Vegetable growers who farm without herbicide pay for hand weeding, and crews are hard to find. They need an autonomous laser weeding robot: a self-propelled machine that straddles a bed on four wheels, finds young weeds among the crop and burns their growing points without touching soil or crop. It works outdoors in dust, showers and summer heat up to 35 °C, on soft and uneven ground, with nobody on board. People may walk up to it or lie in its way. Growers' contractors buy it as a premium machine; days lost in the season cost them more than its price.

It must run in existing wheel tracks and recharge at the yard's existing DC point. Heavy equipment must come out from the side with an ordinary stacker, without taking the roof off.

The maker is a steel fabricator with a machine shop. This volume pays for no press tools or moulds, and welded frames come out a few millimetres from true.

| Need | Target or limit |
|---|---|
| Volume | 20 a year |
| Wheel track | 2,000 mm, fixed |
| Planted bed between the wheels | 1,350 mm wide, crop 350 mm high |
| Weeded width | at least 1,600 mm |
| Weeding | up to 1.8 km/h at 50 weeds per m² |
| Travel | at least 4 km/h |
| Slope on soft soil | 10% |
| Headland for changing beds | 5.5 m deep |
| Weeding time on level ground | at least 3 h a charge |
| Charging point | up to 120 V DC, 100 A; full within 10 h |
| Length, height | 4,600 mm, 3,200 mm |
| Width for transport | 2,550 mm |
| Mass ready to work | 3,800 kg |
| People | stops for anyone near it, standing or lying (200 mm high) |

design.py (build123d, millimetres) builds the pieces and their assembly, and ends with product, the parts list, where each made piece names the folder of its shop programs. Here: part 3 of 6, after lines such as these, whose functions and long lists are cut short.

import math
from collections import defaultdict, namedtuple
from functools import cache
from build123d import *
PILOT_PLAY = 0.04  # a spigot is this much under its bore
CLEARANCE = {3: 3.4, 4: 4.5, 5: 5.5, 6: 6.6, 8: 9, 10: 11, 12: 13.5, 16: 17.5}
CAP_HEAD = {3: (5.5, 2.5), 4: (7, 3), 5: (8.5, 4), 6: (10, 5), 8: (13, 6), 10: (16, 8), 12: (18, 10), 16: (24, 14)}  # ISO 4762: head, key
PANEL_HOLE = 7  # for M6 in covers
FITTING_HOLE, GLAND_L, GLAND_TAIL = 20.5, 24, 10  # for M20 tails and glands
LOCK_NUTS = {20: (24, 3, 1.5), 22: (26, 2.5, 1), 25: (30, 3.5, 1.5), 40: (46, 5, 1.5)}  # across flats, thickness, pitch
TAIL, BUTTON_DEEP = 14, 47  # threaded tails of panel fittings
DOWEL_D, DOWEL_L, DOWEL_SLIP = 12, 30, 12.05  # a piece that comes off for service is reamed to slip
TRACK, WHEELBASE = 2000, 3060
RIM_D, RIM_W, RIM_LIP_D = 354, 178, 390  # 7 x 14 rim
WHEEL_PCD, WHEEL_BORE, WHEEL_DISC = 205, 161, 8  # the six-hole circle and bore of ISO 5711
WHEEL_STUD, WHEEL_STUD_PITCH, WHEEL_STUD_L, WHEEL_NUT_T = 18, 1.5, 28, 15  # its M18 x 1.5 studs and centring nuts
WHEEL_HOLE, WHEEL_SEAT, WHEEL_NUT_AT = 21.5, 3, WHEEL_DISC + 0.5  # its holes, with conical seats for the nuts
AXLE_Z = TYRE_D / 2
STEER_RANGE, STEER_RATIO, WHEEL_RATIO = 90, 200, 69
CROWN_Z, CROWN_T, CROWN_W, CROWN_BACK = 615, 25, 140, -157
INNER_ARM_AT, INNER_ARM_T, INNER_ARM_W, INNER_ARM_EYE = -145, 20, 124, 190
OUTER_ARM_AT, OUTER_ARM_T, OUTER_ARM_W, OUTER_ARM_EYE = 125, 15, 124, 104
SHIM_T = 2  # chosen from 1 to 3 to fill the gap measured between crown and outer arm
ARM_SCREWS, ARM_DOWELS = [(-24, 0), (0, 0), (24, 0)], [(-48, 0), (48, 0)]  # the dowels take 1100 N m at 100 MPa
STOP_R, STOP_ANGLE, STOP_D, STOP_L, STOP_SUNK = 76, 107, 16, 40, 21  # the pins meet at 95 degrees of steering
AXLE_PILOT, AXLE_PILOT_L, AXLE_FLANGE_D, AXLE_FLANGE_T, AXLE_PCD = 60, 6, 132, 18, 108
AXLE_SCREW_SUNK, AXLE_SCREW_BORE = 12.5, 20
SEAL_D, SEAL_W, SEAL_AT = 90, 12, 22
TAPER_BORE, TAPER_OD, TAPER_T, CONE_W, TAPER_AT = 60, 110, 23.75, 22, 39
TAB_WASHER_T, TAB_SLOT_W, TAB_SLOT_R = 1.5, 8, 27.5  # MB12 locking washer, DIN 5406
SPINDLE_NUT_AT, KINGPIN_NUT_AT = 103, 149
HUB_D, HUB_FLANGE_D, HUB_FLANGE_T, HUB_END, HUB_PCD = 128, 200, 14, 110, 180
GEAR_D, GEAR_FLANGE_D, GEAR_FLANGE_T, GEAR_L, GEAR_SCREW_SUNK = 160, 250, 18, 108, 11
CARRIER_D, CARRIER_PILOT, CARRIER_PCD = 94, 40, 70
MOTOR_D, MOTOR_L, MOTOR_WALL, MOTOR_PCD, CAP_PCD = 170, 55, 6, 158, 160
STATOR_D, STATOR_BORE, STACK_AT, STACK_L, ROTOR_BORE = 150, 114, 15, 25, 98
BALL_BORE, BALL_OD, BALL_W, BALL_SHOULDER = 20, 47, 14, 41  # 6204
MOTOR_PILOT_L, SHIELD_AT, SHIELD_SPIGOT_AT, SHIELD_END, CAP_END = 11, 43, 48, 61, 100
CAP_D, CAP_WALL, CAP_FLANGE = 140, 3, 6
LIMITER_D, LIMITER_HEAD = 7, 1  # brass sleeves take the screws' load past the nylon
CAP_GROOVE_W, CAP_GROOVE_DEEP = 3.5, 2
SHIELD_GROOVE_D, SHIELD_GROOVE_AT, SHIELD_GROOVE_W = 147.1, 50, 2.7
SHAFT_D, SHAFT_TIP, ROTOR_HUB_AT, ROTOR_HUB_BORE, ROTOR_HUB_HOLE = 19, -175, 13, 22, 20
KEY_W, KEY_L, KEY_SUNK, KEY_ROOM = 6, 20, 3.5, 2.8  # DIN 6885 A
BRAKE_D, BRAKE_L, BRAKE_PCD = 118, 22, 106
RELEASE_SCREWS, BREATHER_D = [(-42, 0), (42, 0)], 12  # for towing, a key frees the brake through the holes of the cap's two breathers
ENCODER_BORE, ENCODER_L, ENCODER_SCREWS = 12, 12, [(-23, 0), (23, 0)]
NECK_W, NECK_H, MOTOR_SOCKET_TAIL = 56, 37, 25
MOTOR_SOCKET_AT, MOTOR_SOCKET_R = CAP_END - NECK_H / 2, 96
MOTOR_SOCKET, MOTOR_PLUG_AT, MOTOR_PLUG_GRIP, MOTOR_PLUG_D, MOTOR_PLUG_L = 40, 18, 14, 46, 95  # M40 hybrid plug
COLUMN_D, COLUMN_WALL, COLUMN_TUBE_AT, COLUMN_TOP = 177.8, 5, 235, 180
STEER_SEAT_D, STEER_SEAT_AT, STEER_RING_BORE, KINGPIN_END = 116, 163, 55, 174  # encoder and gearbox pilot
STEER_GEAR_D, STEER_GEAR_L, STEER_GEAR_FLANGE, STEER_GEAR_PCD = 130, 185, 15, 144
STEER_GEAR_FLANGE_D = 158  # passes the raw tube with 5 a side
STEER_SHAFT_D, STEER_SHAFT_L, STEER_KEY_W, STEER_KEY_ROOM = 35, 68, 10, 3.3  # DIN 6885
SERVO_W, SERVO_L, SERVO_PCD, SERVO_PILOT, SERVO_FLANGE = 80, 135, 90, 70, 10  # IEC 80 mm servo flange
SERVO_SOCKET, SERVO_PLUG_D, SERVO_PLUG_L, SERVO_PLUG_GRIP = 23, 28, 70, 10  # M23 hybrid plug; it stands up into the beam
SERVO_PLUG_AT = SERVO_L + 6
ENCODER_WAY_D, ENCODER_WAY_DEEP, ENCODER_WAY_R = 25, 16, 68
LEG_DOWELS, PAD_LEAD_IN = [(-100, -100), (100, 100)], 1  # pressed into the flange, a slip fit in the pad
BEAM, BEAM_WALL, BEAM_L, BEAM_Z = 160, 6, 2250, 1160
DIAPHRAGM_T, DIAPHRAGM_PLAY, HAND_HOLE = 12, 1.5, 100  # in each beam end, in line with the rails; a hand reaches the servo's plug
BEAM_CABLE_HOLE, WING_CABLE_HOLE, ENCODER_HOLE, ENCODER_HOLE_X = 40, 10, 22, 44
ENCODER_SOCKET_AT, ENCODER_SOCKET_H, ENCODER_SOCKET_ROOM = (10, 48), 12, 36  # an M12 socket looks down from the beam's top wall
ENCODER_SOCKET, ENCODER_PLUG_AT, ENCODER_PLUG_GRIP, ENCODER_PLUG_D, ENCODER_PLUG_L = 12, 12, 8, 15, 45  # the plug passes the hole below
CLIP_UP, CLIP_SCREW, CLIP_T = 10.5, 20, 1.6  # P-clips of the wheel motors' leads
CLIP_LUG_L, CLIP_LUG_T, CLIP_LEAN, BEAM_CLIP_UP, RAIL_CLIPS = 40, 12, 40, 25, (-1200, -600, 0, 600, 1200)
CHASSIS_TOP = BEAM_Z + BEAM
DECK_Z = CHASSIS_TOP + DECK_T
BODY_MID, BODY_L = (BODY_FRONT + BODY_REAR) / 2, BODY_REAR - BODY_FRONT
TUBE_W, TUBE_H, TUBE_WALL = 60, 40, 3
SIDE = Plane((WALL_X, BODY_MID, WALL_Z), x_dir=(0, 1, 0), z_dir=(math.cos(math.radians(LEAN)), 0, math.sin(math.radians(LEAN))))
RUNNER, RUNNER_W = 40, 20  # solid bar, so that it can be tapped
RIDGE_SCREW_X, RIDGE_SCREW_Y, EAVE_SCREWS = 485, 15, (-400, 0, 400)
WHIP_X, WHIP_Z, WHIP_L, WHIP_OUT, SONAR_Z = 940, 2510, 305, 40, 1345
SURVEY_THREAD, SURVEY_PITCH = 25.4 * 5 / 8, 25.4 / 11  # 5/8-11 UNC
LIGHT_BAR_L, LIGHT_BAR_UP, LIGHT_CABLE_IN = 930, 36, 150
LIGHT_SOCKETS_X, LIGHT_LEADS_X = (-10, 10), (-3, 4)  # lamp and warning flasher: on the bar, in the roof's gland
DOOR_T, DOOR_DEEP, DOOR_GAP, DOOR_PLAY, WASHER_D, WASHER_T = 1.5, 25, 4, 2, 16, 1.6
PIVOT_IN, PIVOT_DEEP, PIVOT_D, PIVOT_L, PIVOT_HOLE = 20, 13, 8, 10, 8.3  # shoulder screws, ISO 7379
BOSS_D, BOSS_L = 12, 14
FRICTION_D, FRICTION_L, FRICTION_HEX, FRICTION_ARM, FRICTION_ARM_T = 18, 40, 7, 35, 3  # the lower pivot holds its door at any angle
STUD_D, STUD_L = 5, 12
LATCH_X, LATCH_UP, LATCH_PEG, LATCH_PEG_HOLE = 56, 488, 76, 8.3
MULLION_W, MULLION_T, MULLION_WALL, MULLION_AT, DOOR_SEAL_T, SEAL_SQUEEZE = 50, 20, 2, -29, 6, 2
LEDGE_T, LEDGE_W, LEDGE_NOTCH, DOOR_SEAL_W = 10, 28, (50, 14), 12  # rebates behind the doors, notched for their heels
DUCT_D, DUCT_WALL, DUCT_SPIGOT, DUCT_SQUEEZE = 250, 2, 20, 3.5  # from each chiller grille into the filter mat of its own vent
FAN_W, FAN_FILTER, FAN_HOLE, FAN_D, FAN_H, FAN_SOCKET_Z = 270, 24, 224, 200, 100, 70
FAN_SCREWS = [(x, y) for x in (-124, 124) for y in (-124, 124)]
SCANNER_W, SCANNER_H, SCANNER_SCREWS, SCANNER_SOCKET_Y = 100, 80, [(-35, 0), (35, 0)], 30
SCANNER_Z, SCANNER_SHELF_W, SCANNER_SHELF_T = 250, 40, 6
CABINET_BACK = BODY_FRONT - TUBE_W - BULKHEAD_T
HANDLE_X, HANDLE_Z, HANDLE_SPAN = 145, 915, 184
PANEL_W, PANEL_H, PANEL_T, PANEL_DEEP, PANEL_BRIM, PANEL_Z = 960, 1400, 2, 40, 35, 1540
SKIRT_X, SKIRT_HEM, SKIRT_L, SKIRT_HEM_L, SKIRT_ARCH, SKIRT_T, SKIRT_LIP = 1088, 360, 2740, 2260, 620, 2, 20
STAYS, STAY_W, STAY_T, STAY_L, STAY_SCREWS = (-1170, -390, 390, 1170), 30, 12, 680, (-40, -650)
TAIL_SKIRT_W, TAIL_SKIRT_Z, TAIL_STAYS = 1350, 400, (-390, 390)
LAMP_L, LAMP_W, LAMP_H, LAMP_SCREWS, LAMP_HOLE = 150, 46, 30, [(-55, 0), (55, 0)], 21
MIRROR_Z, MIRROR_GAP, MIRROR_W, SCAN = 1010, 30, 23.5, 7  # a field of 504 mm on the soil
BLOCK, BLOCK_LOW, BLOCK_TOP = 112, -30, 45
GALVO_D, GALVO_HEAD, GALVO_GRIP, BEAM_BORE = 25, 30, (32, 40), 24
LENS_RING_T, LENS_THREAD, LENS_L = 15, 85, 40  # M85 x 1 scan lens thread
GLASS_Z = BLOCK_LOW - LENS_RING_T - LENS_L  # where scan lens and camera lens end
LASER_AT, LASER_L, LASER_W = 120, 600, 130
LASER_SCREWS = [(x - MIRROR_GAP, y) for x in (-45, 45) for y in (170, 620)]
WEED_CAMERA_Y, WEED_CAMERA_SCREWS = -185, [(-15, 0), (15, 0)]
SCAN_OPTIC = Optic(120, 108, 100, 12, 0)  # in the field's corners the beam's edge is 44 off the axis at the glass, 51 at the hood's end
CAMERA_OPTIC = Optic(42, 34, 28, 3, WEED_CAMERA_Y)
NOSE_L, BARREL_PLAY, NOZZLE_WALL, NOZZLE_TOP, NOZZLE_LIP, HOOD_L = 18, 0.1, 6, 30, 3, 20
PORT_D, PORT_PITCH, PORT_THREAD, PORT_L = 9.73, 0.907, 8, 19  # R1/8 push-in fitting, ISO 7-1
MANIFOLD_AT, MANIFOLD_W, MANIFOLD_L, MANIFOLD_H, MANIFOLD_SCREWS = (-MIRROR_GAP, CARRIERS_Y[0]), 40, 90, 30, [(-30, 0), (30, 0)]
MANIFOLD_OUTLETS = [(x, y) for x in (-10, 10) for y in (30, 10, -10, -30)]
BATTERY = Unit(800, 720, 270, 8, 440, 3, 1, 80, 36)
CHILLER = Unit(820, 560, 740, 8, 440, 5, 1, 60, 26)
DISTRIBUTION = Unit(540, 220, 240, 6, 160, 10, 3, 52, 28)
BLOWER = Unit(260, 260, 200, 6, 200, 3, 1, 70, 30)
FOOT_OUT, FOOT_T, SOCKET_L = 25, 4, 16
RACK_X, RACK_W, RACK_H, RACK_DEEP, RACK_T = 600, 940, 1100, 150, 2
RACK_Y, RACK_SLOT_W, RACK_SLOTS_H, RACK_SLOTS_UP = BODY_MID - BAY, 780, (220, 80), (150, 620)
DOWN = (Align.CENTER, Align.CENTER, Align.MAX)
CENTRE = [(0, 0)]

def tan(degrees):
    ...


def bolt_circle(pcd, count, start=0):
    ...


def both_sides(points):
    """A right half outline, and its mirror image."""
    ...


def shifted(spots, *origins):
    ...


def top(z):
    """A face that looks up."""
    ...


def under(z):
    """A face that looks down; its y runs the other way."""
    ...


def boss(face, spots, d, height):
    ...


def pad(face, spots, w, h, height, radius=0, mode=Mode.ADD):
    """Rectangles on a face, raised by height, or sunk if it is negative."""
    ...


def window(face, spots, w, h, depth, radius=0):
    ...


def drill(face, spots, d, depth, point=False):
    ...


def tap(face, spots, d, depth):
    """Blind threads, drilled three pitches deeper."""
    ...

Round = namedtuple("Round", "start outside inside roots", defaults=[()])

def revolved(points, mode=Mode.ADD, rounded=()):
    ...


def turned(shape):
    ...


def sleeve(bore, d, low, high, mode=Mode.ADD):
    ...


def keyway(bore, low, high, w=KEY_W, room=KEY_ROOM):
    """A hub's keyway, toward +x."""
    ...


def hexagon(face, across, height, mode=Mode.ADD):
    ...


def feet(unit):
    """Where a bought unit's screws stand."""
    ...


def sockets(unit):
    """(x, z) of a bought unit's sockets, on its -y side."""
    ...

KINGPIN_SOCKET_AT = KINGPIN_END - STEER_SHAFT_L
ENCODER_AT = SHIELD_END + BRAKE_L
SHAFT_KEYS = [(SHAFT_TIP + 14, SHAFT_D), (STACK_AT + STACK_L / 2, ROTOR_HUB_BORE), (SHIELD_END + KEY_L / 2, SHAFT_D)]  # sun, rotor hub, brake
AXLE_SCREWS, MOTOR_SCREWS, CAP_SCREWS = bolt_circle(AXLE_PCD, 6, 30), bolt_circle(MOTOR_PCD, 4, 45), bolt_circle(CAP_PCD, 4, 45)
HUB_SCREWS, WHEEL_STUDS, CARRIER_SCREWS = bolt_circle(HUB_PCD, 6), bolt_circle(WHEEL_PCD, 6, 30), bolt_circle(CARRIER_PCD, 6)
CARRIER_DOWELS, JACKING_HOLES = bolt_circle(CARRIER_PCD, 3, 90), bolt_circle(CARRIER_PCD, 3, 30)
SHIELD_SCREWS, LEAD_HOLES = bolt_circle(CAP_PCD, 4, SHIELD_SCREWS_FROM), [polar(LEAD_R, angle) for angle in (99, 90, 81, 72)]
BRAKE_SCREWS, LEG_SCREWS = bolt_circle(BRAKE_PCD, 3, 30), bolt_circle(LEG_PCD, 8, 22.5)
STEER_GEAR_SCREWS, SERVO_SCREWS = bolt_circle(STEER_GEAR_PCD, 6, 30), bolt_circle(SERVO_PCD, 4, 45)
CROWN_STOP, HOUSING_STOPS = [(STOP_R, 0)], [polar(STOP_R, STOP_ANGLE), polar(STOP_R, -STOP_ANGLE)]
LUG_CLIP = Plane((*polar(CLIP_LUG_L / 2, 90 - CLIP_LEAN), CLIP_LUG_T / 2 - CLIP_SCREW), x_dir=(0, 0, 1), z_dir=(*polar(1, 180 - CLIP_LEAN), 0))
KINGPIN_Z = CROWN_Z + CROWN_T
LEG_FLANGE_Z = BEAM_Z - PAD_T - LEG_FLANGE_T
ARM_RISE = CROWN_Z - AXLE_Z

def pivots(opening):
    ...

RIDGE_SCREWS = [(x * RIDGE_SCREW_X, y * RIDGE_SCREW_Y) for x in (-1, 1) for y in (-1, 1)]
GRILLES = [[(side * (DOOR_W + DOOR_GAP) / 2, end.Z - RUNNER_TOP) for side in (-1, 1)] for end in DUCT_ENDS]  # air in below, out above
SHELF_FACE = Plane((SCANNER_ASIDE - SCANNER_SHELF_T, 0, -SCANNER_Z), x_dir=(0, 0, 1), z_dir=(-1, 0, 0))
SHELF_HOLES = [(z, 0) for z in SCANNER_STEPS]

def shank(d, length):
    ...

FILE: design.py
def make_rim():
    bead, lip, half, well = RIM_D / 2, RIM_LIP_D / 2, RIM_W / 2, RIM_D / 2 - 20
    outside = [(lip, half + 4), (lip, half), (bead, half), (bead, half - 26), (well, half - 42)]
    inside = [(well - 4, half - 40), (bead - 4, half - 24), (bead - 4, half + 4)]
    seat = INNER_ARM_AT + INNER_ARM_T + HUB_END + GEAR_FLANGE_T
    with BuildPart() as rim:
        revolved([*inside, *outside, *[(r, -z) for r, z in reversed(inside + outside)]])
        revolved([(WHEEL_BORE / 2, seat), (128, seat), (well - 2, 28), (well - 2, 38), (124, seat + WHEEL_DISC), (WHEEL_BORE / 2, seat + WHEEL_DISC)])
        drill(top(seat + WHEEL_DISC), WHEEL_STUDS, WHEEL_HOLE, WHEEL_DISC)
        with Locations(top(seat + WHEEL_NUT_AT)), Locations(*WHEEL_STUDS):
            Cone(WHEEL_HOLE / 2, WHEEL_HOLE / 2 + WHEEL_SEAT, WHEEL_SEAT, align=DOWN, mode=Mode.SUBTRACT)
        boss(Plane((well + 8, 0, half - 33), z_dir=(-4, 0, 5)), CENTRE, 9, 36)  # valve
    return rim.part


def make_hub_gearbox_case():
    with BuildPart() as case:
        turned(Round(-4, [(TAPER_OD - PILOT_PLAY, 0), (GEAR_FLANGE_D, GEAR_FLANGE_T), (GEAR_D, GEAR_L)],
                     [(92, 10), (30, 11.8), (41, 48.2), (30, 68), (CARRIER_D + 1, GEAR_L)]))
        face = top(GEAR_FLANGE_T)
        drill(face, HUB_SCREWS, CLEARANCE[10], GEAR_FLANGE_T)
        drill(face, HUB_SCREWS, 18, GEAR_SCREW_SUNK)
        boss(face, WHEEL_STUDS, WHEEL_STUD, WHEEL_STUD_L)
    return case.part


CARRIER_FACE = OUTER_ARM_AT - (INNER_ARM_AT + INNER_ARM_T + HUB_END)


def make_hub_gearbox_carrier():
    with BuildPart() as carrier:
        turned(Round(69, [(CARRIER_D, CARRIER_FACE), (CARRIER_PILOT - PILOT_PLAY, CARRIER_FACE + OUTER_ARM_T)], []))
        tap(top(CARRIER_FACE), CARRIER_SCREWS, 10, 20)
        drill(top(CARRIER_FACE), CARRIER_DOWELS, DOWEL_D, DOWEL_L - OUTER_ARM_T + 1)
    return carrier.part


def input_sleeve():
    with BuildPart() as sun:
        turned(Round(0, [(40, 36)], [(SHAFT_D, 36)]))
        keyway(SHAFT_D, 0, 36)
    return sun.part


def make_hub_gearbox_sun():
    return input_sleeve()


def make_steering_gearbox_sun():
    return input_sleeve()


def make_motor_stator():
    with BuildPart() as stator:
        sleeve(STATOR_BORE, STATOR_D, 0, STACK_L)
        with BuildSketch(top(-6.5)):
            with PolarLocations(63.5, 24):
                Rectangle(10, 13)  # coils
            chamfer(vertices(), 2)
        extrude(amount=STACK_L + 13)
    return stator.part


def make_motor_rotor():
    with BuildPart() as rotor:
        sleeve(ROTOR_BORE, STATOR_BORE - 1.2, 0, STACK_L)
    return rotor.part


def make_brake_body():
    with BuildPart() as body:
        sleeve(35, BRAKE_D - 1, 4.2, 8)  # armature, drawn released
        sleeve(35, BRAKE_D, 8, BRAKE_L)
        boss(Plane.XY, BRAKE_SCREWS, 10, 5)
        boss(top(BRAKE_L), RELEASE_SCREWS, CAP_HEAD[5][0], 5)
        for x, y in RELEASE_SCREWS:
            hexagon(Plane((x, y, BRAKE_L + 5)), CAP_HEAD[5][1], -3, Mode.SUBTRACT)
        drill(top(BRAKE_L), BRAKE_SCREWS, 6.4, BRAKE_L)
        tap(top(BRAKE_L), ENCODER_SCREWS, 3, 6)
    return body.part


def make_brake_disc():
    with BuildPart() as disc:
        sleeve(SHAFT_D, BRAKE_PCD - 12, 0.1, 4.1)
        sleeve(SHAFT_D, 34, 0.1, KEY_L)
        keyway(SHAFT_D, 0, KEY_L)
    return disc.part


def make_motor_encoder_case():
    with BuildPart() as case:
        pad(Plane.XY, CENTRE, 54, 12, 2, 4)
        boss(Plane.XY, CENTRE, 36, ENCODER_L)
        drill(top(ENCODER_L), CENTRE, 20, ENCODER_L)
        drill(top(2), ENCODER_SCREWS, CLEARANCE[3], 2)
    return case.part


def make_motor_encoder_hub():
    with BuildPart() as hub:
        sleeve(ENCODER_BORE, 19.5, 1, ENCODER_L)
    return hub.part


def make_steering_encoder_reader():
    with BuildPart() as reader:
        sleeve(77, STEER_SEAT_D - 0.1, 0, 10)
    return reader.part


def make_steering_encoder_ring():
    with BuildPart() as ring:
        sleeve(STEER_RING_BORE, 76, 0, 10)
    return ring.part

def make_steering_gearbox_case():
    with BuildPart() as case:
        turned(Round(-5, [(STEER_SEAT_D - PILOT_PLAY, 0), (STEER_GEAR_FLANGE_D, STEER_GEAR_FLANGE), (STEER_GEAR_D, STEER_GEAR_L - 25)], []))
        face = top(STEER_GEAR_L)
        pad(face, CENTRE, SERVO_W + 10, SERVO_W + 10, -25, 8)
        drill(face, CENTRE, SERVO_PILOT, 4)
        drill(face, CENTRE, 41, STEER_GEAR_L + 5)
        drill(top(STEER_GEAR_L - 25), CENTRE, 61, STEER_GEAR_L - 25)
        tap(face, SERVO_SCREWS, 6, 14)
        drill(top(STEER_GEAR_FLANGE), STEER_GEAR_SCREWS, CLEARANCE[8], STEER_GEAR_FLANGE)
        window(top(STEER_GEAR_FLANGE), [(STEER_GEAR_FLANGE_D / 2, 0)], 24, ENCODER_WAY_D, STEER_GEAR_FLANGE)
    return case.part


def make_steering_gearbox_shaft():
    end = KINGPIN_SOCKET_AT - COLUMN_TOP + 2
    with BuildPart() as shaft:
        turned(Round(end, [(STEER_SHAFT_D - PILOT_PLAY, -5), (40, 0.2), (60, STEER_GEAR_L - 25.2)], []))
        drill(top(STEER_GEAR_L), CENTRE, 41, 41.2)
        pad(top(end + 3), [(STEER_SHAFT_D / 2 - 1, 0)], 8, STEER_KEY_W - 0.02, 60)
    return shaft.part


def make_steering_servo_case():
    with BuildPart() as case:
        pad(Plane.XY, CENTRE, SERVO_W, SERVO_W, SERVO_L, 4)
        window(top(SERVO_L), bolt_circle(SERVO_PCD + 10, 4, 45), 24, 24, SERVO_L - SERVO_FLANGE, 8)
        boss(under(0), CENTRE, SERVO_PILOT - PILOT_PLAY, 3)
        boss(top(SERVO_L), CENTRE, SERVO_SOCKET, SOCKET_L)
        drill(top(SERVO_FLANGE), SERVO_SCREWS, CLEARANCE[6], SERVO_FLANGE)
        drill(under(-3), CENTRE, SHAFT_D + 0.5, 90)
    return case.part


def make_steering_servo_shaft():
    with BuildPart() as shaft:
        turned(Round(-35, [(SHAFT_D - PILOT_PLAY, 86)], []))
        pad(top(-32), [(SHAFT_D / 2 - 0.5, 0)], KEY_W, KEY_W - 0.02, 25)
    return shaft.part


def make_servo_plug():
    with BuildPart() as plug:
        turned(Round(0, [(SERVO_PLUG_D, SERVO_PLUG_L - 15), (20, SERVO_PLUG_L)], []))
        drill(under(0), CENTRE, SERVO_SOCKET, SERVO_PLUG_GRIP)
    return plug.part


def make_motor_socket():
    with BuildPart() as socket:
        turned(Round(-GLAND_TAIL, [(MOTOR_SOCKET_TAIL, 0), (36, MOTOR_PLUG_AT - 4), (MOTOR_SOCKET, MOTOR_PLUG_AT + MOTOR_PLUG_GRIP)], []))
    return socket.part


def make_motor_plug():
    with BuildPart() as plug:
        turned(Round(0, [(MOTOR_PLUG_D, 32), (MOTOR_PLUG_D - 5, MOTOR_PLUG_L - 20), (30, MOTOR_PLUG_L)], []))
        drill(under(0), CENTRE, MOTOR_SOCKET, MOTOR_PLUG_GRIP)
    return plug.part


def make_encoder_socket():
    with BuildPart() as socket:
        turned(Round(-ENCODER_PLUG_AT - ENCODER_PLUG_GRIP, [(ENCODER_SOCKET, -GLAND_TAIL), (20, 2), (14, ENCODER_SOCKET_H)], []))
        hexagon(Plane.XY, LOCK_NUTS[20][0], 7)
    return socket.part


def make_encoder_plug():
    with BuildPart() as plug:
        turned(Round(0, [(ENCODER_PLUG_D, ENCODER_PLUG_L - 13), (9, ENCODER_PLUG_L)], []))
        drill(under(0), CENTRE, ENCODER_SOCKET, ENCODER_PLUG_GRIP)
    return plug.part


LASER_SOCKETS = [(x - MIRROR_GAP, z) for z in (15, -50) for x in (-35, 35)]  # control, 48 V, water, water


def make_laser():
    with BuildPart() as laser:
        pad(top(BLOCK_TOP), [(-MIRROR_GAP, LASER_AT + LASER_L / 2)], LASER_W, LASER_L, -LASER_W)
        for z in (-60, -35, -10, 15):
            window(top(z), [(side * LASER_W / 2 - MIRROR_GAP, LASER_AT + LASER_L / 2) for side in (-1, 1)], 6, LASER_L - 40, 8)
        drill(Plane.XZ.offset(-LASER_AT), [(-MIRROR_GAP, 0)], BEAM_BORE, 10)
        tap(top(BLOCK_TOP), LASER_SCREWS, 8, 16)
        boss(Plane.ZX.offset(LASER_AT + LASER_L), [(z, x) for x, z in LASER_SOCKETS], 22, SOCKET_L)
    return laser.part


def make_galvanometer_stator():
    with BuildPart() as stator:
        turned(Round(-25, [(GALVO_D - PILOT_PLAY, 0), (34, GALVO_HEAD - 6), (10, GALVO_HEAD)], []))
        drill(under(-25), CENTRE, 5.2, 35)
    return stator.part


def mirror_rotor(length, shoulder):
    with BuildPart() as rotor:
        with BuildSketch(Plane.YZ):
            Rectangle(MIRROR_W, length)
            chamfer(vertices(), 4)
        extrude(amount=-2)
        boss(top(length / 2 - 2), CENTRE, 5, shoulder + 11 - length / 2)
    return rotor.part


def make_first_mirror():
    return mirror_rotor(20, BLOCK_TOP)


def make_second_mirror():
    return mirror_rotor(34, BLOCK / 2)


def make_scan_lens():
    with BuildPart() as lens:
        turned(Round(-LENS_L, [(SCAN_OPTIC.nose, NOSE_L - LENS_L), (SCAN_OPTIC.barrel - BARREL_PLAY, -6), (LENS_THREAD + 5, 0), (LENS_THREAD, 10)], []))
        drill(under(-LENS_L), CENTRE, SCAN_OPTIC.glass, 0.5)
        drill(top(10), CENTRE, LENS_THREAD - 20, 6)
    return lens.part


def make_weed_camera():
    end = GLASS_Z - BLOCK_TOP
    with BuildPart() as camera:
        pad(Plane.XY, CENTRE, 44, 44, -62, 4)
        turned(Round(end, [(CAMERA_OPTIC.nose, end + NOSE_L), (CAMERA_OPTIC.barrel - BARREL_PLAY, -96), (39, -80), (30, -62)], []))
        drill(under(end), CENTRE, CAMERA_OPTIC.glass, 0.5)
        boss(Plane.XY, CENTRE, 14, SOCKET_L)
        tap(Plane.XY, WEED_CAMERA_SCREWS, 4, 8)
    return camera.part


def make_air_fitting():
    with BuildPart() as fitting:
        turned(Round(-PORT_THREAD, [(PORT_D, 0), (13.8, PORT_L - 2.5), (12, PORT_L)], []))
        hexagon(Plane.XY, 14, 5)
        drill(top(PORT_L), CENTRE, 6, PORT_L + PORT_THREAD)
        drill(top(PORT_L), CENTRE, AIR_TUBE.d, SOCKET_L)
    return fitting.part


def make_air_manifold():
    inlet, outlets = Plane((0, MANIFOLD_L / 2, -MANIFOLD_H / 2), z_dir=(0, 1, 0)), under(-MANIFOLD_H)
    with BuildPart() as manifold:
        pad(Plane.XY, CENTRE, MANIFOLD_W, MANIFOLD_L, -MANIFOLD_H, 3)
        pad(Plane.XY, CENTRE, 2 * MANIFOLD_W, RUNNER_W, -FOOT_T, 4)
        drill(Plane.XY, MANIFOLD_SCREWS, CLEARANCE[6], FOOT_T)
        for face, spots, lead, bore, deep in ((inlet, CENTRE, AIR_HOSE, 16, MANIFOLD_L - 5), (outlets, MANIFOLD_OUTLETS, AIR_TUBE, 6, MANIFOLD_H / 2)):
            boss(face, spots, lead.d + 6, SOCKET_L)
            drill(face.offset(SOCKET_L), spots, lead.d, SOCKET_L)
            drill(face, spots, bore, deep)
        window(top(-5), CENTRE, MANIFOLD_W - 10, MANIFOLD_L - 10, MANIFOLD_H - 10)  # gallery
    return manifold.part


def make_lamp():
    with BuildPart() as lamp:
        pad(Plane.XY, CENTRE, LAMP_L, LAMP_W, LAMP_H, 6)
        window(top(LAMP_H), CENTRE, LAMP_L - 10, LAMP_W - 10, 2, 3)
        boss(under(0), CENTRE, LAMP_HOLE - 1, SOCKET_L)
        tap(under(0), LAMP_SCREWS, 6, 12)
    return lamp.part


def make_light_bar():
    with BuildPart() as bar:
        pad(Plane.XZ.offset(-20), [(0, LIGHT_BAR_UP)], LIGHT_BAR_L, 34, 40, 6)
        window(Plane.XZ.offset(20), [(0, LIGHT_BAR_UP)], LIGHT_BAR_L - 16, 24, 2)
        pad(Plane.XY, both_sides([(LIGHT_BAR_L / 2 + 1, 0)]), 4, 30, LIGHT_BAR_UP + 8)
        pad(Plane.XY, both_sides([(RIDGE_SCREW_X - 4, 0)]), 34, 50, 3, 4)
        drill(top(3), RIDGE_SCREWS, PANEL_HOLE, 3)
        boss(Plane.ZX.offset(20), [(LIGHT_BAR_UP, x) for x in LIGHT_SOCKETS_X], 14, SOCKET_L)
    return bar.part


def make_satellite_antenna():
    with BuildPart() as antenna:
        with BuildSketch(Plane.XZ):
            with BuildLine():
                Polyline((0, 58), (0, 0), (18, 0), (22, 14), (72, 24), (74, 32))
                RadiusArc((74, 32), (0, 58), -120)
            make_face()
        revolve(axis=Axis.Z)
        drill(under(0), CENTRE, SURVEY_THREAD, 18)
    return antenna.part


def make_puck_aerial():
    with BuildPart() as puck:
        boss(Plane.XY, CENTRE, 110, 32)
        fillet(puck.edges().sort_by(Axis.Z)[-1], 14)
        shank(20, TAIL)
    return puck.part


def make_whip_aerial():
    with BuildPart() as whip:
        turned(Round(-TAIL, [(20, 0), (28, 50), (20, WHIP_L)], []))
    return whip.part


def make_ultrasonic_sensor():
    with BuildPart() as sensor:
        turned(Round(-TAIL, [(20, 0), (38, 24)], []))
        drill(top(24), CENTRE, 28, 2)
    return sensor.part


def make_safety_scanner():
    with BuildPart() as scanner:
        pad(Plane.XY, CENTRE, SCANNER_W, SCANNER_W, -SCANNER_H / 2, 14)
        revolved([(0, -SCANNER_H), (32, -SCANNER_H), (42, -SCANNER_H / 2), (0, -SCANNER_H / 2)])  # optics hood
        boss(Plane.XY, [(0, SCANNER_SOCKET_Y)], 14, SOCKET_L)
        tap(Plane.XY, SCANNER_SCREWS, 6, 12)
    return scanner.part


def make_sounder():
    with BuildPart() as sounder:
        turned(Round(-BUTTON_DEEP, [(20, -TAIL), (22, 0), (30, 14)], []))
        drill(top(14), CENTRE, 8, 3)
    return sounder.part


def make_turret_camera_body():
    with BuildPart() as camera:
        boss(Plane.XY, CENTRE, 84, 34)
        with Locations((0, 0, 44)):
            Sphere(39)
        drill(top(84), CENTRE, 50, 16)
        shank(20, TAIL)
    return camera.part


def make_turret_camera_lens():
    with BuildPart() as lens:
        boss(top(68), CENTRE, 50, 7)
        drill(top(75), CENTRE, 18, 2)
    return lens.part


def make_stop_button():
    with BuildPart() as button:
        revolved([(0, -BUTTON_DEEP), (10, -BUTTON_DEEP), (10, -TAIL), (11, -TAIL), (11, 0), (15, 0), (15, 11), (10, 11), (10, 20), (20, 22), (20, 34), (14, 39), (0, 39)])
    return button.part


def make_reset_button():
    with BuildPart() as button:
        turned(Round(-BUTTON_DEEP, [(20, -TAIL), (22, 0), (30, 11), (23, 13)], []))
    return button.part


def make_key_switch():
    with BuildPart() as switch:
        turned(Round(-BUTTON_DEEP, [(20, -TAIL), (22, 0), (30, 11), (20, 22)], []))
        pad(top(22), CENTRE, 2.5, 18, 22)
    return switch.part


def make_charging_socket():
    with BuildPart() as inlet:
        turned(Round(-BUTTON_DEEP, [(36, -TAIL), (40, 0), (70, 6), (58, 40), (64, 50)], []))
    return inlet.part


def make_handle_post():
    with BuildPart() as post:
        pad(Plane.XY, CENTRE, 24, 44, 52, 8)
        tap(under(0), CENTRE, 6, 12)
    return post.part


def make_handle_bar():
    with BuildPart() as bar:
        boss(Plane.YZ.offset(12 - HANDLE_SPAN / 2), [(0, 35)], 30, HANDLE_SPAN - 24)
    return bar.part


FRICTION_AT = WASHER_T + DOOR_T


def make_friction_pivot_body():
    with BuildPart() as body:
        boss(top(FRICTION_AT), CENTRE, FRICTION_D, FRICTION_L)
        pad(top(FRICTION_AT), [(FRICTION_ARM / 2, 0)], FRICTION_ARM + 14, 14, FRICTION_ARM_T, 5)
        drill(under(0), CENTRE, PIVOT_D + PILOT_PLAY, FRICTION_L)
        drill(under(0), [(FRICTION_ARM, 0)], STUD_D + 0.3, FRICTION_L)
    return body.part


def make_friction_pivot_shaft():
    with BuildPart() as shaft:
        boss(Plane.XY, CENTRE, PIVOT_D, FRICTION_L - 0.1)
        hexagon(Plane.XY, FRICTION_HEX - PILOT_PLAY, 2 - BOSS_L)
    return shaft.part


CAM_AT = MULLION_AT - MULLION_T


def latch_body(hand):
    with BuildPart() as body:
        pad(Plane.XY, [(0, -LATCH_PEG / 2)], 30, LATCH_PEG + 40, 7, 10)
        boss(under(0), CENTRE, 22, -CAM_AT - 0.2)
        boss(under(0), [(0, LATCH_PEG)], 8, 4)
        drill(top(7), CENTRE, 12.1, 60)
        with BuildSketch(top(7)):  # the handle's peg runs a quarter turn, away from the other door
            SlotArc(CenterArc((0, 0), 10, -90, 90 * hand, mode=Mode.PRIVATE), 4.04)
        extrude(amount=-4, mode=Mode.SUBTRACT)
    return body.part


def make_latch_body():
    return latch_body(1)


def make_left_latch_body():
    return latch_body(-1)


def make_latch_handle():
    with BuildPart() as handle:
        pad(top(7.2), [(0, -LATCH_PEG / 2)], 22, LATCH_PEG + 24, 9, 9)
        boss(under(7.2), CENTRE, 12, 7.2 - CAM_AT)
        boss(under(7.2), [(0, 10)], 4, 3.7)
        pad(top(CAM_AT), CENTRE, 8, 8, -4)
    return handle.part


def make_latch_cam():
    with BuildPart() as cam:
        pad(top(CAM_AT), [(17, 0)], 56, 20, -4, 8)
        window(top(CAM_AT), CENTRE, 8, 8, 4)
        for side in (-1, 1):  # ramps that draw the door onto its seal
            split(bisect_by=Plane((0, 3 * side, CAM_AT), z_dir=(0, -side * tan(22), -1)))
    return cam.part


def housing(unit, fins=0):
    """A bought unit's case with its feet, sockets and cooling ribs."""
    pad(Plane.XY, CENTRE, unit.w, unit.h, unit.d, 5)
    pad(Plane.XY, CENTRE, unit.w + 3 * FOOT_OUT, unit.feet + 36, FOOT_T)
    drill(top(FOOT_T), feet(unit), CLEARANCE[unit.screw], FOOT_T)
    boss(Plane.XZ.offset(unit.h / 2), sockets(unit), unit.plug, SOCKET_L)
    if fins:
        step = (unit.w - 20) / fins
        window(top(unit.d), [((k - (fins - 1) / 2) * step, 0) for k in range(fins)], 0.6 * step, unit.h, unit.d / 5)


def fan_grilles(face, spots, d):
    drill(face, spots, d, 12)
    boss(face.offset(-12), spots, 0.3 * d, 12)
    pad(face, spots, d + 2, 6, -4)
    pad(face, spots, 6, d + 2, -4)


def make_unit(unit, fins):
    with BuildPart() as case:
        housing(unit, fins)
    return case.part


def make_distribution_unit():
    with BuildPart() as case:
        housing(DISTRIBUTION)
        pad(top(DISTRIBUTION.d), [(-50, 0)], DISTRIBUTION.w - 140, DISTRIBUTION.h - 40, 4, 8)  # the fuses' lid
        isolator = [(DISTRIBUTION.w / 2 - 60, 40)]
        boss(top(DISTRIBUTION.d), isolator, 64, 8)
        pad(top(DISTRIBUTION.d), isolator, 60, 14, 28, 5)
    return case.part


def make_filter_fan():
    with BuildPart() as fan:
        pad(Plane.XY, CENTRE, FAN_W, FAN_W, FOOT_T, 6)
        pad(Plane.XY, CENTRE, FAN_HOLE - 1, FAN_HOLE - 1, -FAN_FILTER, 5)
        window(under(-FAN_FILTER), [(0, 30 * k) for k in range(-3, 4)], FAN_D, 20, 6)  # louvres over the mat
        boss(Plane.XY, CENTRE, FAN_D, FAN_H)
        fan_grilles(top(FAN_H), CENTRE, FAN_D - 12)
        boss(Plane.YZ, [(0, FAN_SOCKET_Z)], 14, FAN_D / 2 + SOCKET_L)
        drill(top(FOOT_T), FAN_SCREWS, CLEARANCE[6], FOOT_T)
    return fan.part


def make_battery():
    with BuildPart() as pack:
        housing(BATTERY)
        pad(top(BATTERY.d - 40), CENTRE, BATTERY.w + 12, BATTERY.h + 12, 6, 10)  # the lid's flange
        window(top(BATTERY.d), [(x * BATTERY.w / 4, 0) for x in (-1.2, 0, 1.2)], 180, BATTERY.h - 120, 5, 20)
        window(under(0), both_sides([(BATTERY.w / 4, 0)]), 110, BATTERY.h, 40)  # pockets for a stacker's forks
    return pack.part


def make_chiller():
    with BuildPart() as chiller:
        housing(CHILLER)
        for row in GRILLES:
            boss(Plane.XZ.offset(CHILLER.h / 2), row, DUCT_D - 2 * DUCT_WALL - 0.4, DUCT_SPIGOT)
            fan_grilles(Plane.XZ.offset(CHILLER.h / 2 + DUCT_SPIGOT), row, 230)
    return chiller.part


def make_purge_blower():
    with BuildPart() as blower:
        housing(BLOWER)
        fan_grilles(top(BLOWER.d), CENTRE, 200)
    return blower.part


# ---------------------------------------------------------------- where each copy stands, and how it gets there

X, Y, Z = Vector(1, 0, 0), Vector(0, 1, 0), Vector(0, 0, 1)
FLIP = Rot(180, 0, 0)
PLACES, BODIES = defaultdict(list), defaultdict(list, chassis=[])
JOINS, JOINTS, STOPS, COUPLES, DRIVES, ORDER, WHEELS = [], [], [], [], [], [], []


def point(place, x=0, y=0, z=0):
    return (place * Pos(x, y, z)).position


def way_of(place, local=Z):
    return point(place, *local) - place.position


def listed(vector):
    return [round(v, 5) for v in vector]


def place_of(name):
    piece, _, number = name.rpartition("-")
    return PLACES[piece][int(number) - 1]


def copy_of(piece, place, body="chassis"):
    PLACES[piece].append(place)
    BODIES[body].append(f"{piece}-{len(PLACES[piece])}")
    return BODIES[body][-1]


def step(steps, names, way, travel):
    """way: where the copies come from, or several moves from their place outward."""
    route = {"path": [listed(move) for move in way]} if isinstance(way, list) else {"from": listed(way), "travel": travel}
    steps.append({"put": names, **(route if steps else {})})
    return names


def put(steps, piece, place, way=Z, travel=300, body="chassis", **joins):
    """One copy in a step of its own; joins name what it is welded, glued or pressed to."""
    name, = step(steps, [copy_of(piece, place, body)], way, travel)
    JOINS.extend([name, other, how] for how, others in joins.items() for other in others)
    return name


def put_unit(steps, place, way, travel, *parts):
    """The (piece, body) parts of one bought unit, in one step."""
    return step(steps, [copy_of(piece, place * (shift[0] if shift else Pos()), body) for piece, body, *shift in parts], way, travel)


def put_group(steps, name, group, way, travel=0):
    steps.append({"group": name, "steps": group})
    step(steps, ["@" + name], way, travel)


def screw(steps, piece, face, spots, body="chassis", travel=70):
    """Screws whose heads bear on a face; all are set with medium threadlocker."""
    return step(steps, [copy_of(piece, face * Pos(x, y), body) for x, y in spots], way_of(face), travel)


def hinge(name, on, place, axis=Z, **more):
    JOINTS.append({"name": name, "type": "hinge", "on": on, "moves": name, "at": listed(place.position), "axis": listed(way_of(place, axis)), **more})
    return name


def panel_fitting(steps, piece, face, t, thread=20):
    """A fitting whose threaded tail passes a sheet, with its lock nut behind."""
    name = put(steps, piece, face, way_of(face), 70)
    screw(steps, f"Lock nut M{thread}", face * Pos(0, 0, -t) * FLIP, CENTRE, travel=200)
    return name


def inserts(steps, piece, face, spots, host, how):
    JOINS.extend([name, host, how] for name in screw(steps, piece, face, spots))


def rivet_nuts(face, spots, tube):
    """Their holes are spotted through the covers and drilled in the welded frame."""
    inserts(ORDER, "Rivet nut", face, spots, tube, "crimp")  # set with a collar behind the wall, which is not drawn


def put_clinched(steps, piece, place, back, spots, way, **joins):
    """A sheet whose clinch nuts are pressed in first; back is the face they stand on, in the sheet's coordinates."""
    group = []
    sheet = put(group, piece, place, **joins)
    inserts(group, "Clinch nut", place * back, spots, sheet, "press")
    put_group(steps, sheet.lower(), group, way, 300)
    return sheet


def flipped(spots):
    return [(x, -y) for x, y in spots]


def weld_bosses(steps, piece, bar, opening, middles, toward):
    """They slide in their holes and are welded last, against a gauge that stands for the door with its washer and play."""
    proud = DOOR_GAP - (WASHER_T if piece == "Socket boss" else DOOR_PLAY)
    for x, z in shifted(pivots(opening), *[(x, 0) for x in middles]):
        face = place_of(bar) * Pos(x, toward * (TUBE_H / 2 + proud), z) * Rot(-90 * toward, 0, 0)
        put(steps, piece, face, way_of(face), 60, weld=[bar])


def weld_ledge(steps, piece, bar, middle, toward):
    place = place_of(bar) * Pos(middle, toward * (TUBE_H + LEDGE_T) / 2, TUBE_W / 2) * Rot(90, 0, 0)
    return put(steps, piece, place, way_of(place, Y), 80, weld=[bar])


def seal_opening(steps, middle, h, upright, level, bar, ledge_piece):
    """A strip on the mullion, which comes away with it, and one on each ledge."""
    put(steps, upright, middle, way_of(middle), 80, glue=[bar])
    for end in (-1, 1):
        place = middle * Pos(0, end * (h - LEDGE_T) / 2) * Rot(0, 0, 90)
        put(steps, level, place, way_of(middle), 80, glue=[nearest(place, ledge_piece)])


def fit_clip(steps, face, body="chassis"):
    put(steps, "Cable clip", face, way_of(face), 40, body)
    screw(steps, "Button screw M6x12", face * Pos(0, 0, CLIP_T), [(CLIP_SCREW, 0)], body)


def fit_fan(steps, floor):
    put(steps, "Filter fan", floor, Z, 150)
    screw(steps, "Button screw M6x12", floor * Pos(0, 0, FOOT_T), FAN_SCREWS, travel=130)


def fit_scanner(side, y):
    """On its shelf, behind a side skirt's stay; the front pair looks forward, the rear pair back."""
    steps, seat = [], Pos(side * TRACK / 2, y, SCANNER_Z)
    shelf = put(steps, "Scanner shelf", seat * Rot(0, 0, 90 - 90 * side))
    put(steps, "Safety scanner", seat * Rot(0, 0, 180 * (y > 0)), -Z, 100)
    screw(steps, "Button screw M6x16", seat * Pos(0, 0, SCANNER_SHELF_T), SCANNER_SCREWS)
    put_group(ORDER, shelf.lower(), steps, -X * side, 100)
    screw(ORDER, "Button screw M6x16", place_of(shelf) * SHELF_FACE.location, SHELF_HOLES[:2])


def fit_vents(steps, face, spots, t, sheet, body="chassis"):
    out, ((x, low), (_, high)) = way_of(face), spots
    for spot in spots:
        put(steps, "Vent panel", face * Pos(*spot), out, 40, body, glue=[sheet])  # the sheet is too thin for a thread
    put(steps, "Vent filter", face * Pos(x, (low + high) / 2, -t), -out, 60, body, glue=[sheet])  # on hook tape, so that it peels off to be washed


def fit_tapers(steps, axle, nut_at, spacer, seat, outer, inner):
    """Two opposed taper bearings, their spacer and the lip seal, into a hub or housing; the cones then slide onto their shaft by hand."""
    out = way_of(axle)

    def bearing(place, way):
        cup, _ = put_unit(steps, axle * place, way, 420, ("Taper bearing cup", outer), ("Taper bearing cone", inner))
        JOINS.append([cup, seat, "press"])

    bearing(Pos(0, 0, TAPER_AT + TAPER_T) * FLIP, -out)
    put(steps, spacer, axle, out, 460, inner)
    bearing(Pos(0, 0, nut_at - TAPER_T), out)
    put(steps, "Shaft seal", axle * Pos(0, 0, SEAL_AT), -out, 60, outer, press=[seat])


def lock_tapers(steps, face, travel, body):
    put(steps, "Tab washer", face, way_of(face), travel, body)
    put(steps, "Bearing nut", face * Pos(0, 0, TAB_WASHER_T), way_of(face), travel, body)


def build_wheel_motor(steps, motor, fork, rotor, shell):
    """Stator, rotor, end shield, brake, encoder and cap, from inboard."""
    back, spinning = way_of(motor), []
    shaft = put(spinning, "Rotor shaft", motor, body=rotor)

    def key(k):
        z, d = SHAFT_KEYS[k]
        put(spinning, "Shaft key", motor * Pos(d / 2 - KEY_SUNK, 0, z) * Rot(0, 90, 0), way_of(motor, X), 70, rotor, press=[shaft])

    key(1)
    hub = put(spinning, "Rotor hub", motor, back, 140, rotor)
    magnets = put(spinning, "Motor rotor", motor * Pos(0, 0, STACK_AT), back, 140, rotor, glue=[hub])
    for z, way in ((MOTOR_WALL - BALL_W, -back), (SHIELD_AT, back)):
        ring, _ = put_unit(spinning, motor * Pos(0, 0, z), way, 210, ("Ball bearing inner", rotor), ("Ball bearing outer", fork))
        JOINS.append([ring, shaft, "press"])
    key(0)
    key(2)
    stator = put(steps, "Motor stator", motor * Pos(0, 0, STACK_AT), back, 80, fork, glue=[shell])
    put_group(steps, rotor, spinning, back, 260)
    shield = []
    put(shield, "End shield", motor, body=fork)
    put(shield, "Shield ring", motor * Pos(0, 0, SHIELD_GROOVE_AT + SHIELD_GROOVE_W / 2), -back, 30, fork)
    put_group(steps, f"{fork} end shield", shield, back, 100)
    screw(steps, "Cap screw M5x16", motor * Pos(0, 0, SHIELD_END), SHIELD_SCREWS, fork)
    put_unit(steps, motor * Pos(0, 0, SHIELD_END), back, 80, ("Brake body", fork), ("Brake disc", rotor))
    screw(steps, "Cap screw M6x30", motor * Pos(0, 0, ENCODER_AT), BRAKE_SCREWS, fork)
    _, sleeve_copy = put_unit(steps, motor * Pos(0, 0, ENCODER_AT), back, 40, ("Motor encoder case", fork), ("Motor encoder hub", rotor))
    JOINS.append([sleeve_copy, shaft, "glue"])
    screw(steps, "Cap screw M3x6", motor * Pos(0, 0, ENCODER_AT + 2), ENCODER_SCREWS, fork)
    cap, mouth = [], motor * Pos(0, MOTOR_SOCKET_R, MOTOR_SOCKET_AT) * Rot(-90, 0, 0)
    cover = put(cap, "Motor cap", motor, body=fork)
    for x, y in RELEASE_SCREWS:
        put(cap, "Breather plug", motor * Pos(x, y, CAP_END), back, 30, fork, press=[cover])
    screw(cap, "Motor socket", mouth, CENTRE, fork)
    screw(cap, "Lock nut M25", mouth * Pos(0, 0, -CAP_WALL) * FLIP, CENTRE, fork)
    put(cap, "Cap ring", motor * Pos(0, 0, SHIELD_END + CAP_GROOVE_DEEP / 2), -back, 30, fork)
    put_group(steps, f"{fork} motor cap", cap, back, 100)
    flange = motor * Pos(0, 0, SHIELD_END + CAP_FLANGE)
    step(steps, [copy_of("Compression limiter", flange * Pos(x, y), fork) for x, y in CAP_SCREWS], back, 70)
    screw(steps, "Cap screw M5x25", flange * Pos(0, 0, LIMITER_HEAD), CAP_SCREWS, fork)
    return stator, magnets

def build_leg(label, side, end):
    """Fork, wheel and motor first; the column is lowered onto the kingpin."""
    leg = Pos(side * TRACK / 2, end * WHEELBASE / 2) * Rot(0, 0, 90 - 90 * side)  # x points outward
    axle = leg * Plane((0, 0, AXLE_Z), x_dir=Y, z_dir=X).location
    arm, outer_arm, kingpin = axle * Pos(0, 0, INNER_ARM_AT), axle * Pos(0, 0, OUTER_ARM_AT), leg * Pos(0, 0, KINGPIN_Z)
    spindle, motor = arm * Pos(0, 0, INNER_ARM_T), arm * Rot(0, 180, 0)
    gearbox, out = spindle * Pos(0, 0, HUB_END), X * side
    fork = hinge(f"{label} steering", "chassis", kingpin, range=[-STEER_RANGE, STEER_RANGE])
    wheel = hinge(f"{label} wheel", fork, axle, Z * side)
    rotor = hinge(f"{label} wheel rotor", fork, motor, Z * -side)
    servo_rotor = hinge(f"{label} steering rotor", "chassis", kingpin * Pos(0, 0, COLUMN_TOP + STEER_GEAR_L))

    steps = []
    crown = put(steps, "Fork crown", leg * Pos(0, 0, CROWN_Z), body=fork)
    put(steps, "Inner fork arm", arm, -Z, 60, fork, weld=[crown])
    lug = put(steps, "Clip lug", kingpin * Pos(CROWN_BACK, CLIP_LUG_T / 2 - CLIP_SCREW) * Rot(90, 0, 0), Z, 60, fork, weld=[crown])
    put(steps, "Stop pin", kingpin * Pos(*CROWN_STOP[0], -STOP_SUNK), Z, 60, fork, glue=[crown])
    pivot = put(steps, "Kingpin", kingpin, Z, 60, fork)
    screw(steps, "Cap screw M12x30", leg * Pos(0, 0, CROWN_Z + AXLE_SCREW_SUNK) * FLIP, AXLE_SCREWS, fork)
    put(steps, "Spindle", spindle, out, 60, fork)
    screw(steps, "Cap screw M12x25", arm * Pos(0, 0, AXLE_SCREW_SUNK) * FLIP, AXLE_SCREWS, fork)
    put(steps, "Pilot ring", arm * Pos(0, 0, (MOTOR_PILOT_L + INNER_ARM_T - AXLE_PILOT_L) / 2), -out, 40, fork)  # between the two pilots' ends
    shell = put(steps, "Motor housing", motor, -out, 60, fork)
    screw(steps, "Cap screw M6x30", spindle, MOTOR_SCREWS, fork)
    hub_steps = []
    hub = put(hub_steps, "Wheel hub", spindle, body=wheel)
    fit_tapers(hub_steps, spindle, SPINDLE_NUT_AT, "Spindle spacer", hub, wheel, fork)
    put_group(steps, f"{label} hub", hub_steps, out, 240)
    lock_tapers(steps, spindle * Pos(0, 0, SPINDLE_NUT_AT), 160, fork)
    windings = build_wheel_motor(steps, motor, fork, rotor, shell)
    case, carrier, sun = put_unit(steps, gearbox, out, 160, ("Hub gearbox case", wheel), ("Hub gearbox carrier", fork),
                            ("Hub gearbox sun", rotor, Pos(0, 0, 12) * Rot(0, 0, 180)))
    screw(steps, "Cap screw M10x20", gearbox * Pos(0, 0, GEAR_FLANGE_T - GEAR_SCREW_SUNK), HUB_SCREWS, wheel, 150)
    _, tyre = put_unit(steps, axle, out, 260, ("Rim", wheel), ("Tyre", wheel, Rot(0, 90 - 90 * side, 0)))
    screw(steps, "Wheel nut", gearbox * Pos(0, 0, GEAR_FLANGE_T + WHEEL_NUT_AT), WHEEL_STUDS, wheel, 150)
    on_crown = (0, ARM_RISE + CROWN_T / 2)
    for host, spots in ((crown, shifted(ARM_DOWELS, on_crown)), (carrier, CARRIER_DOWELS)):
        for x, y in spots:
            put(steps, "Dowel", outer_arm * Pos(x, y, OUTER_ARM_T - DOWEL_L), out, 60, fork, press=[host])
    put(steps, "Fork shim", outer_arm * Pos(*on_crown, -SHIM_T), out, 60, fork)
    put(steps, "Outer fork arm", outer_arm, out, 60, fork)
    screw(steps, "Cap screw M10x30", outer_arm * Pos(0, 0, OUTER_ARM_T), CARRIER_SCREWS + shifted(ARM_SCREWS, on_crown), fork)
    fit_clip(steps, place_of(lug) * LUG_CLIP.location, fork)

    column = []
    seat = put(column, "Steering housing", kingpin)
    tube = put(column, "Column tube", kingpin * Pos(0, 0, COLUMN_TUBE_AT), weld=[seat])
    flange = put(column, "Leg flange", leg * Pos(0, 0, LEG_FLANGE_Z), weld=[tube])
    for x, y in HOUSING_STOPS:
        put(column, "Stop pin", kingpin * Pos(x, y, SEAL_AT + STOP_SUNK - STOP_L), -Z, 60, glue=[seat])
    for x, y in LEG_DOWELS:
        put(column, "Dowel", leg * Pos(x, y, LEG_FLANGE_Z), Z, 60, press=[flange])
    fit_tapers(column, kingpin, KINGPIN_NUT_AT, "Kingpin spacer", seat, "chassis", fork)
    put_group(steps, f"{label} column", column, Z, 200)
    lock_tapers(steps, kingpin * Pos(0, 0, KINGPIN_NUT_AT), 400, fork)
    reader, ring = put_unit(steps, kingpin * Pos(0, 0, STEER_SEAT_AT), Z, 400, ("Steering encoder reader", "chassis"), ("Steering encoder ring", fork))
    JOINS.extend([[reader, seat, "glue"], [ring, pivot, "glue"]])  # retaining compound
    gear, servo = kingpin * Pos(0, 0, COLUMN_TOP), kingpin * Pos(0, 0, COLUMN_TOP + STEER_GEAR_L)
    _, output, steering_sun = put_unit(steps, gear, Z, 450, ("Steering gearbox case", "chassis"), ("Steering gearbox shaft", fork),
                                       ("Steering gearbox sun", servo_rotor, Pos(0, 0, STEER_GEAR_L - 41)))
    screw(steps, "Cap screw M8x30", gear * Pos(0, 0, STEER_GEAR_FLANGE), STEER_GEAR_SCREWS, travel=380)
    servo_parts = put_unit(steps, servo, Z, 220, ("Steering servo case", "chassis"), ("Steering servo shaft", servo_rotor))
    screw(steps, "Cap screw M6x20", servo * Pos(0, 0, SERVO_FLANGE), SERVO_SCREWS, travel=180)
    put(steps, "Servo plug", servo * Pos(0, 0, SERVO_PLUG_AT), Z, 40)
    beam = "Rear beam-1" if end > 0 else "Front beam-1"
    socket = leg * Pos(*ENCODER_SOCKET_AT, CHASSIS_TOP)
    put(ORDER, "Encoder socket", socket, Z, 60)
    put_group(ORDER, f"{label} leg", steps, [-30 * Z, -60 * Z - 8 * end * Y, 700 * out])  # the encoder's plug is fed up into the beam, then the leg is raised
    for spot in LEG_SCREWS:
        screw(ORDER, "Cap screw M16x35", leg * Pos(0, 0, LEG_FLANGE_Z) * FLIP, [spot], travel=450)
    put(ORDER, "Motor plug", PLACES["Motor socket"][-1] * Pos(0, 0, MOTOR_PLUG_AT), Z, 40, fork)
    by_hand = [-40 * Z, 25 * out - side * ENCODER_SOCKET_AT[1] * Y, BEAM * out]  # through the diaphragm's hand hole
    put(ORDER, "Encoder plug", socket * Pos(0, 0, -ENCODER_PLUG_AT) * FLIP, by_hand)
    put(ORDER, "Encoder bush", leg * Pos(ENCODER_HOLE_X, 0, BEAM_Z + BEAM_WALL), [BEAM / 2 * Z, BEAM * out], press=[beam])
    put(ORDER, "Beam bush", leg * Pos(0, 0, DECK_Z), Z, 60, press=[beam])
    web = nearest(leg, "Beam diaphragm")
    put(ORDER, "Beam plug", place_of(web) * Pos(0, 0, DIAPHRAGM_T / 2), out, 100, press=[web])

    WHEELS.append([wheel, tyre])
    # With its carrier held, a 70:1 gearbox turns its case backward once in 69 turns.
    COUPLES.append({"follows": rotor, "drive": wheel, "ratio": -WHEEL_RATIO, "between": [sun, case], "unit": True})
    COUPLES.append({"follows": servo_rotor, "drive": fork, "ratio": STEER_RATIO, "between": [steering_sun, output], "unit": True})
    # 9 N m x 69 x 0.95 and 2.39 N m x 200 x 0.9; the peaks are the gearboxes' limits
    DRIVES.append({"joint": wheel, "by": list(windings), "rated": 590, "peak": 1100, "speed": 260, "brake": True})
    DRIVES.append({"joint": fork, "by": servo_parts, "rated": 430, "peak": 800, "speed": 30, "brake": True})


SIDES = {"right": SIDE.location, "left": Pos(0, 2 * BODY_MID) * Rot(0, 0, 180) * SIDE.location}
UPRIGHT = Plane.XZ.location  # a sheet that faces forward: x across, y up
BULKHEAD = Pos(0, CABINET_BACK) * UPRIGHT
PANEL = BULKHEAD * Pos(0, PANEL_Z)
RACKS = [Plane((side * RACK_X, RACK_Y, DECK_Z), x_dir=Y * side, z_dir=X * side).location for side in (-1, 1)]
SKIRTS = [("Side skirt", Plane((side * (SKIRT_X - SKIRT_T), 0, BEAM_Z), x_dir=Y * side, z_dir=X * side).location, STAYS) for side in (-1, 1)]
SKIRTS.append(("Tail skirt", Plane((0, (WHEELBASE + STAY_W) / 2, BEAM_Z), x_dir=-X, z_dir=Y).location, TAIL_STAYS))
LEGS = [("front left", -1, -1), ("rear left", -1, 1), ("front right", 1, -1), ("rear right", 1, 1)]
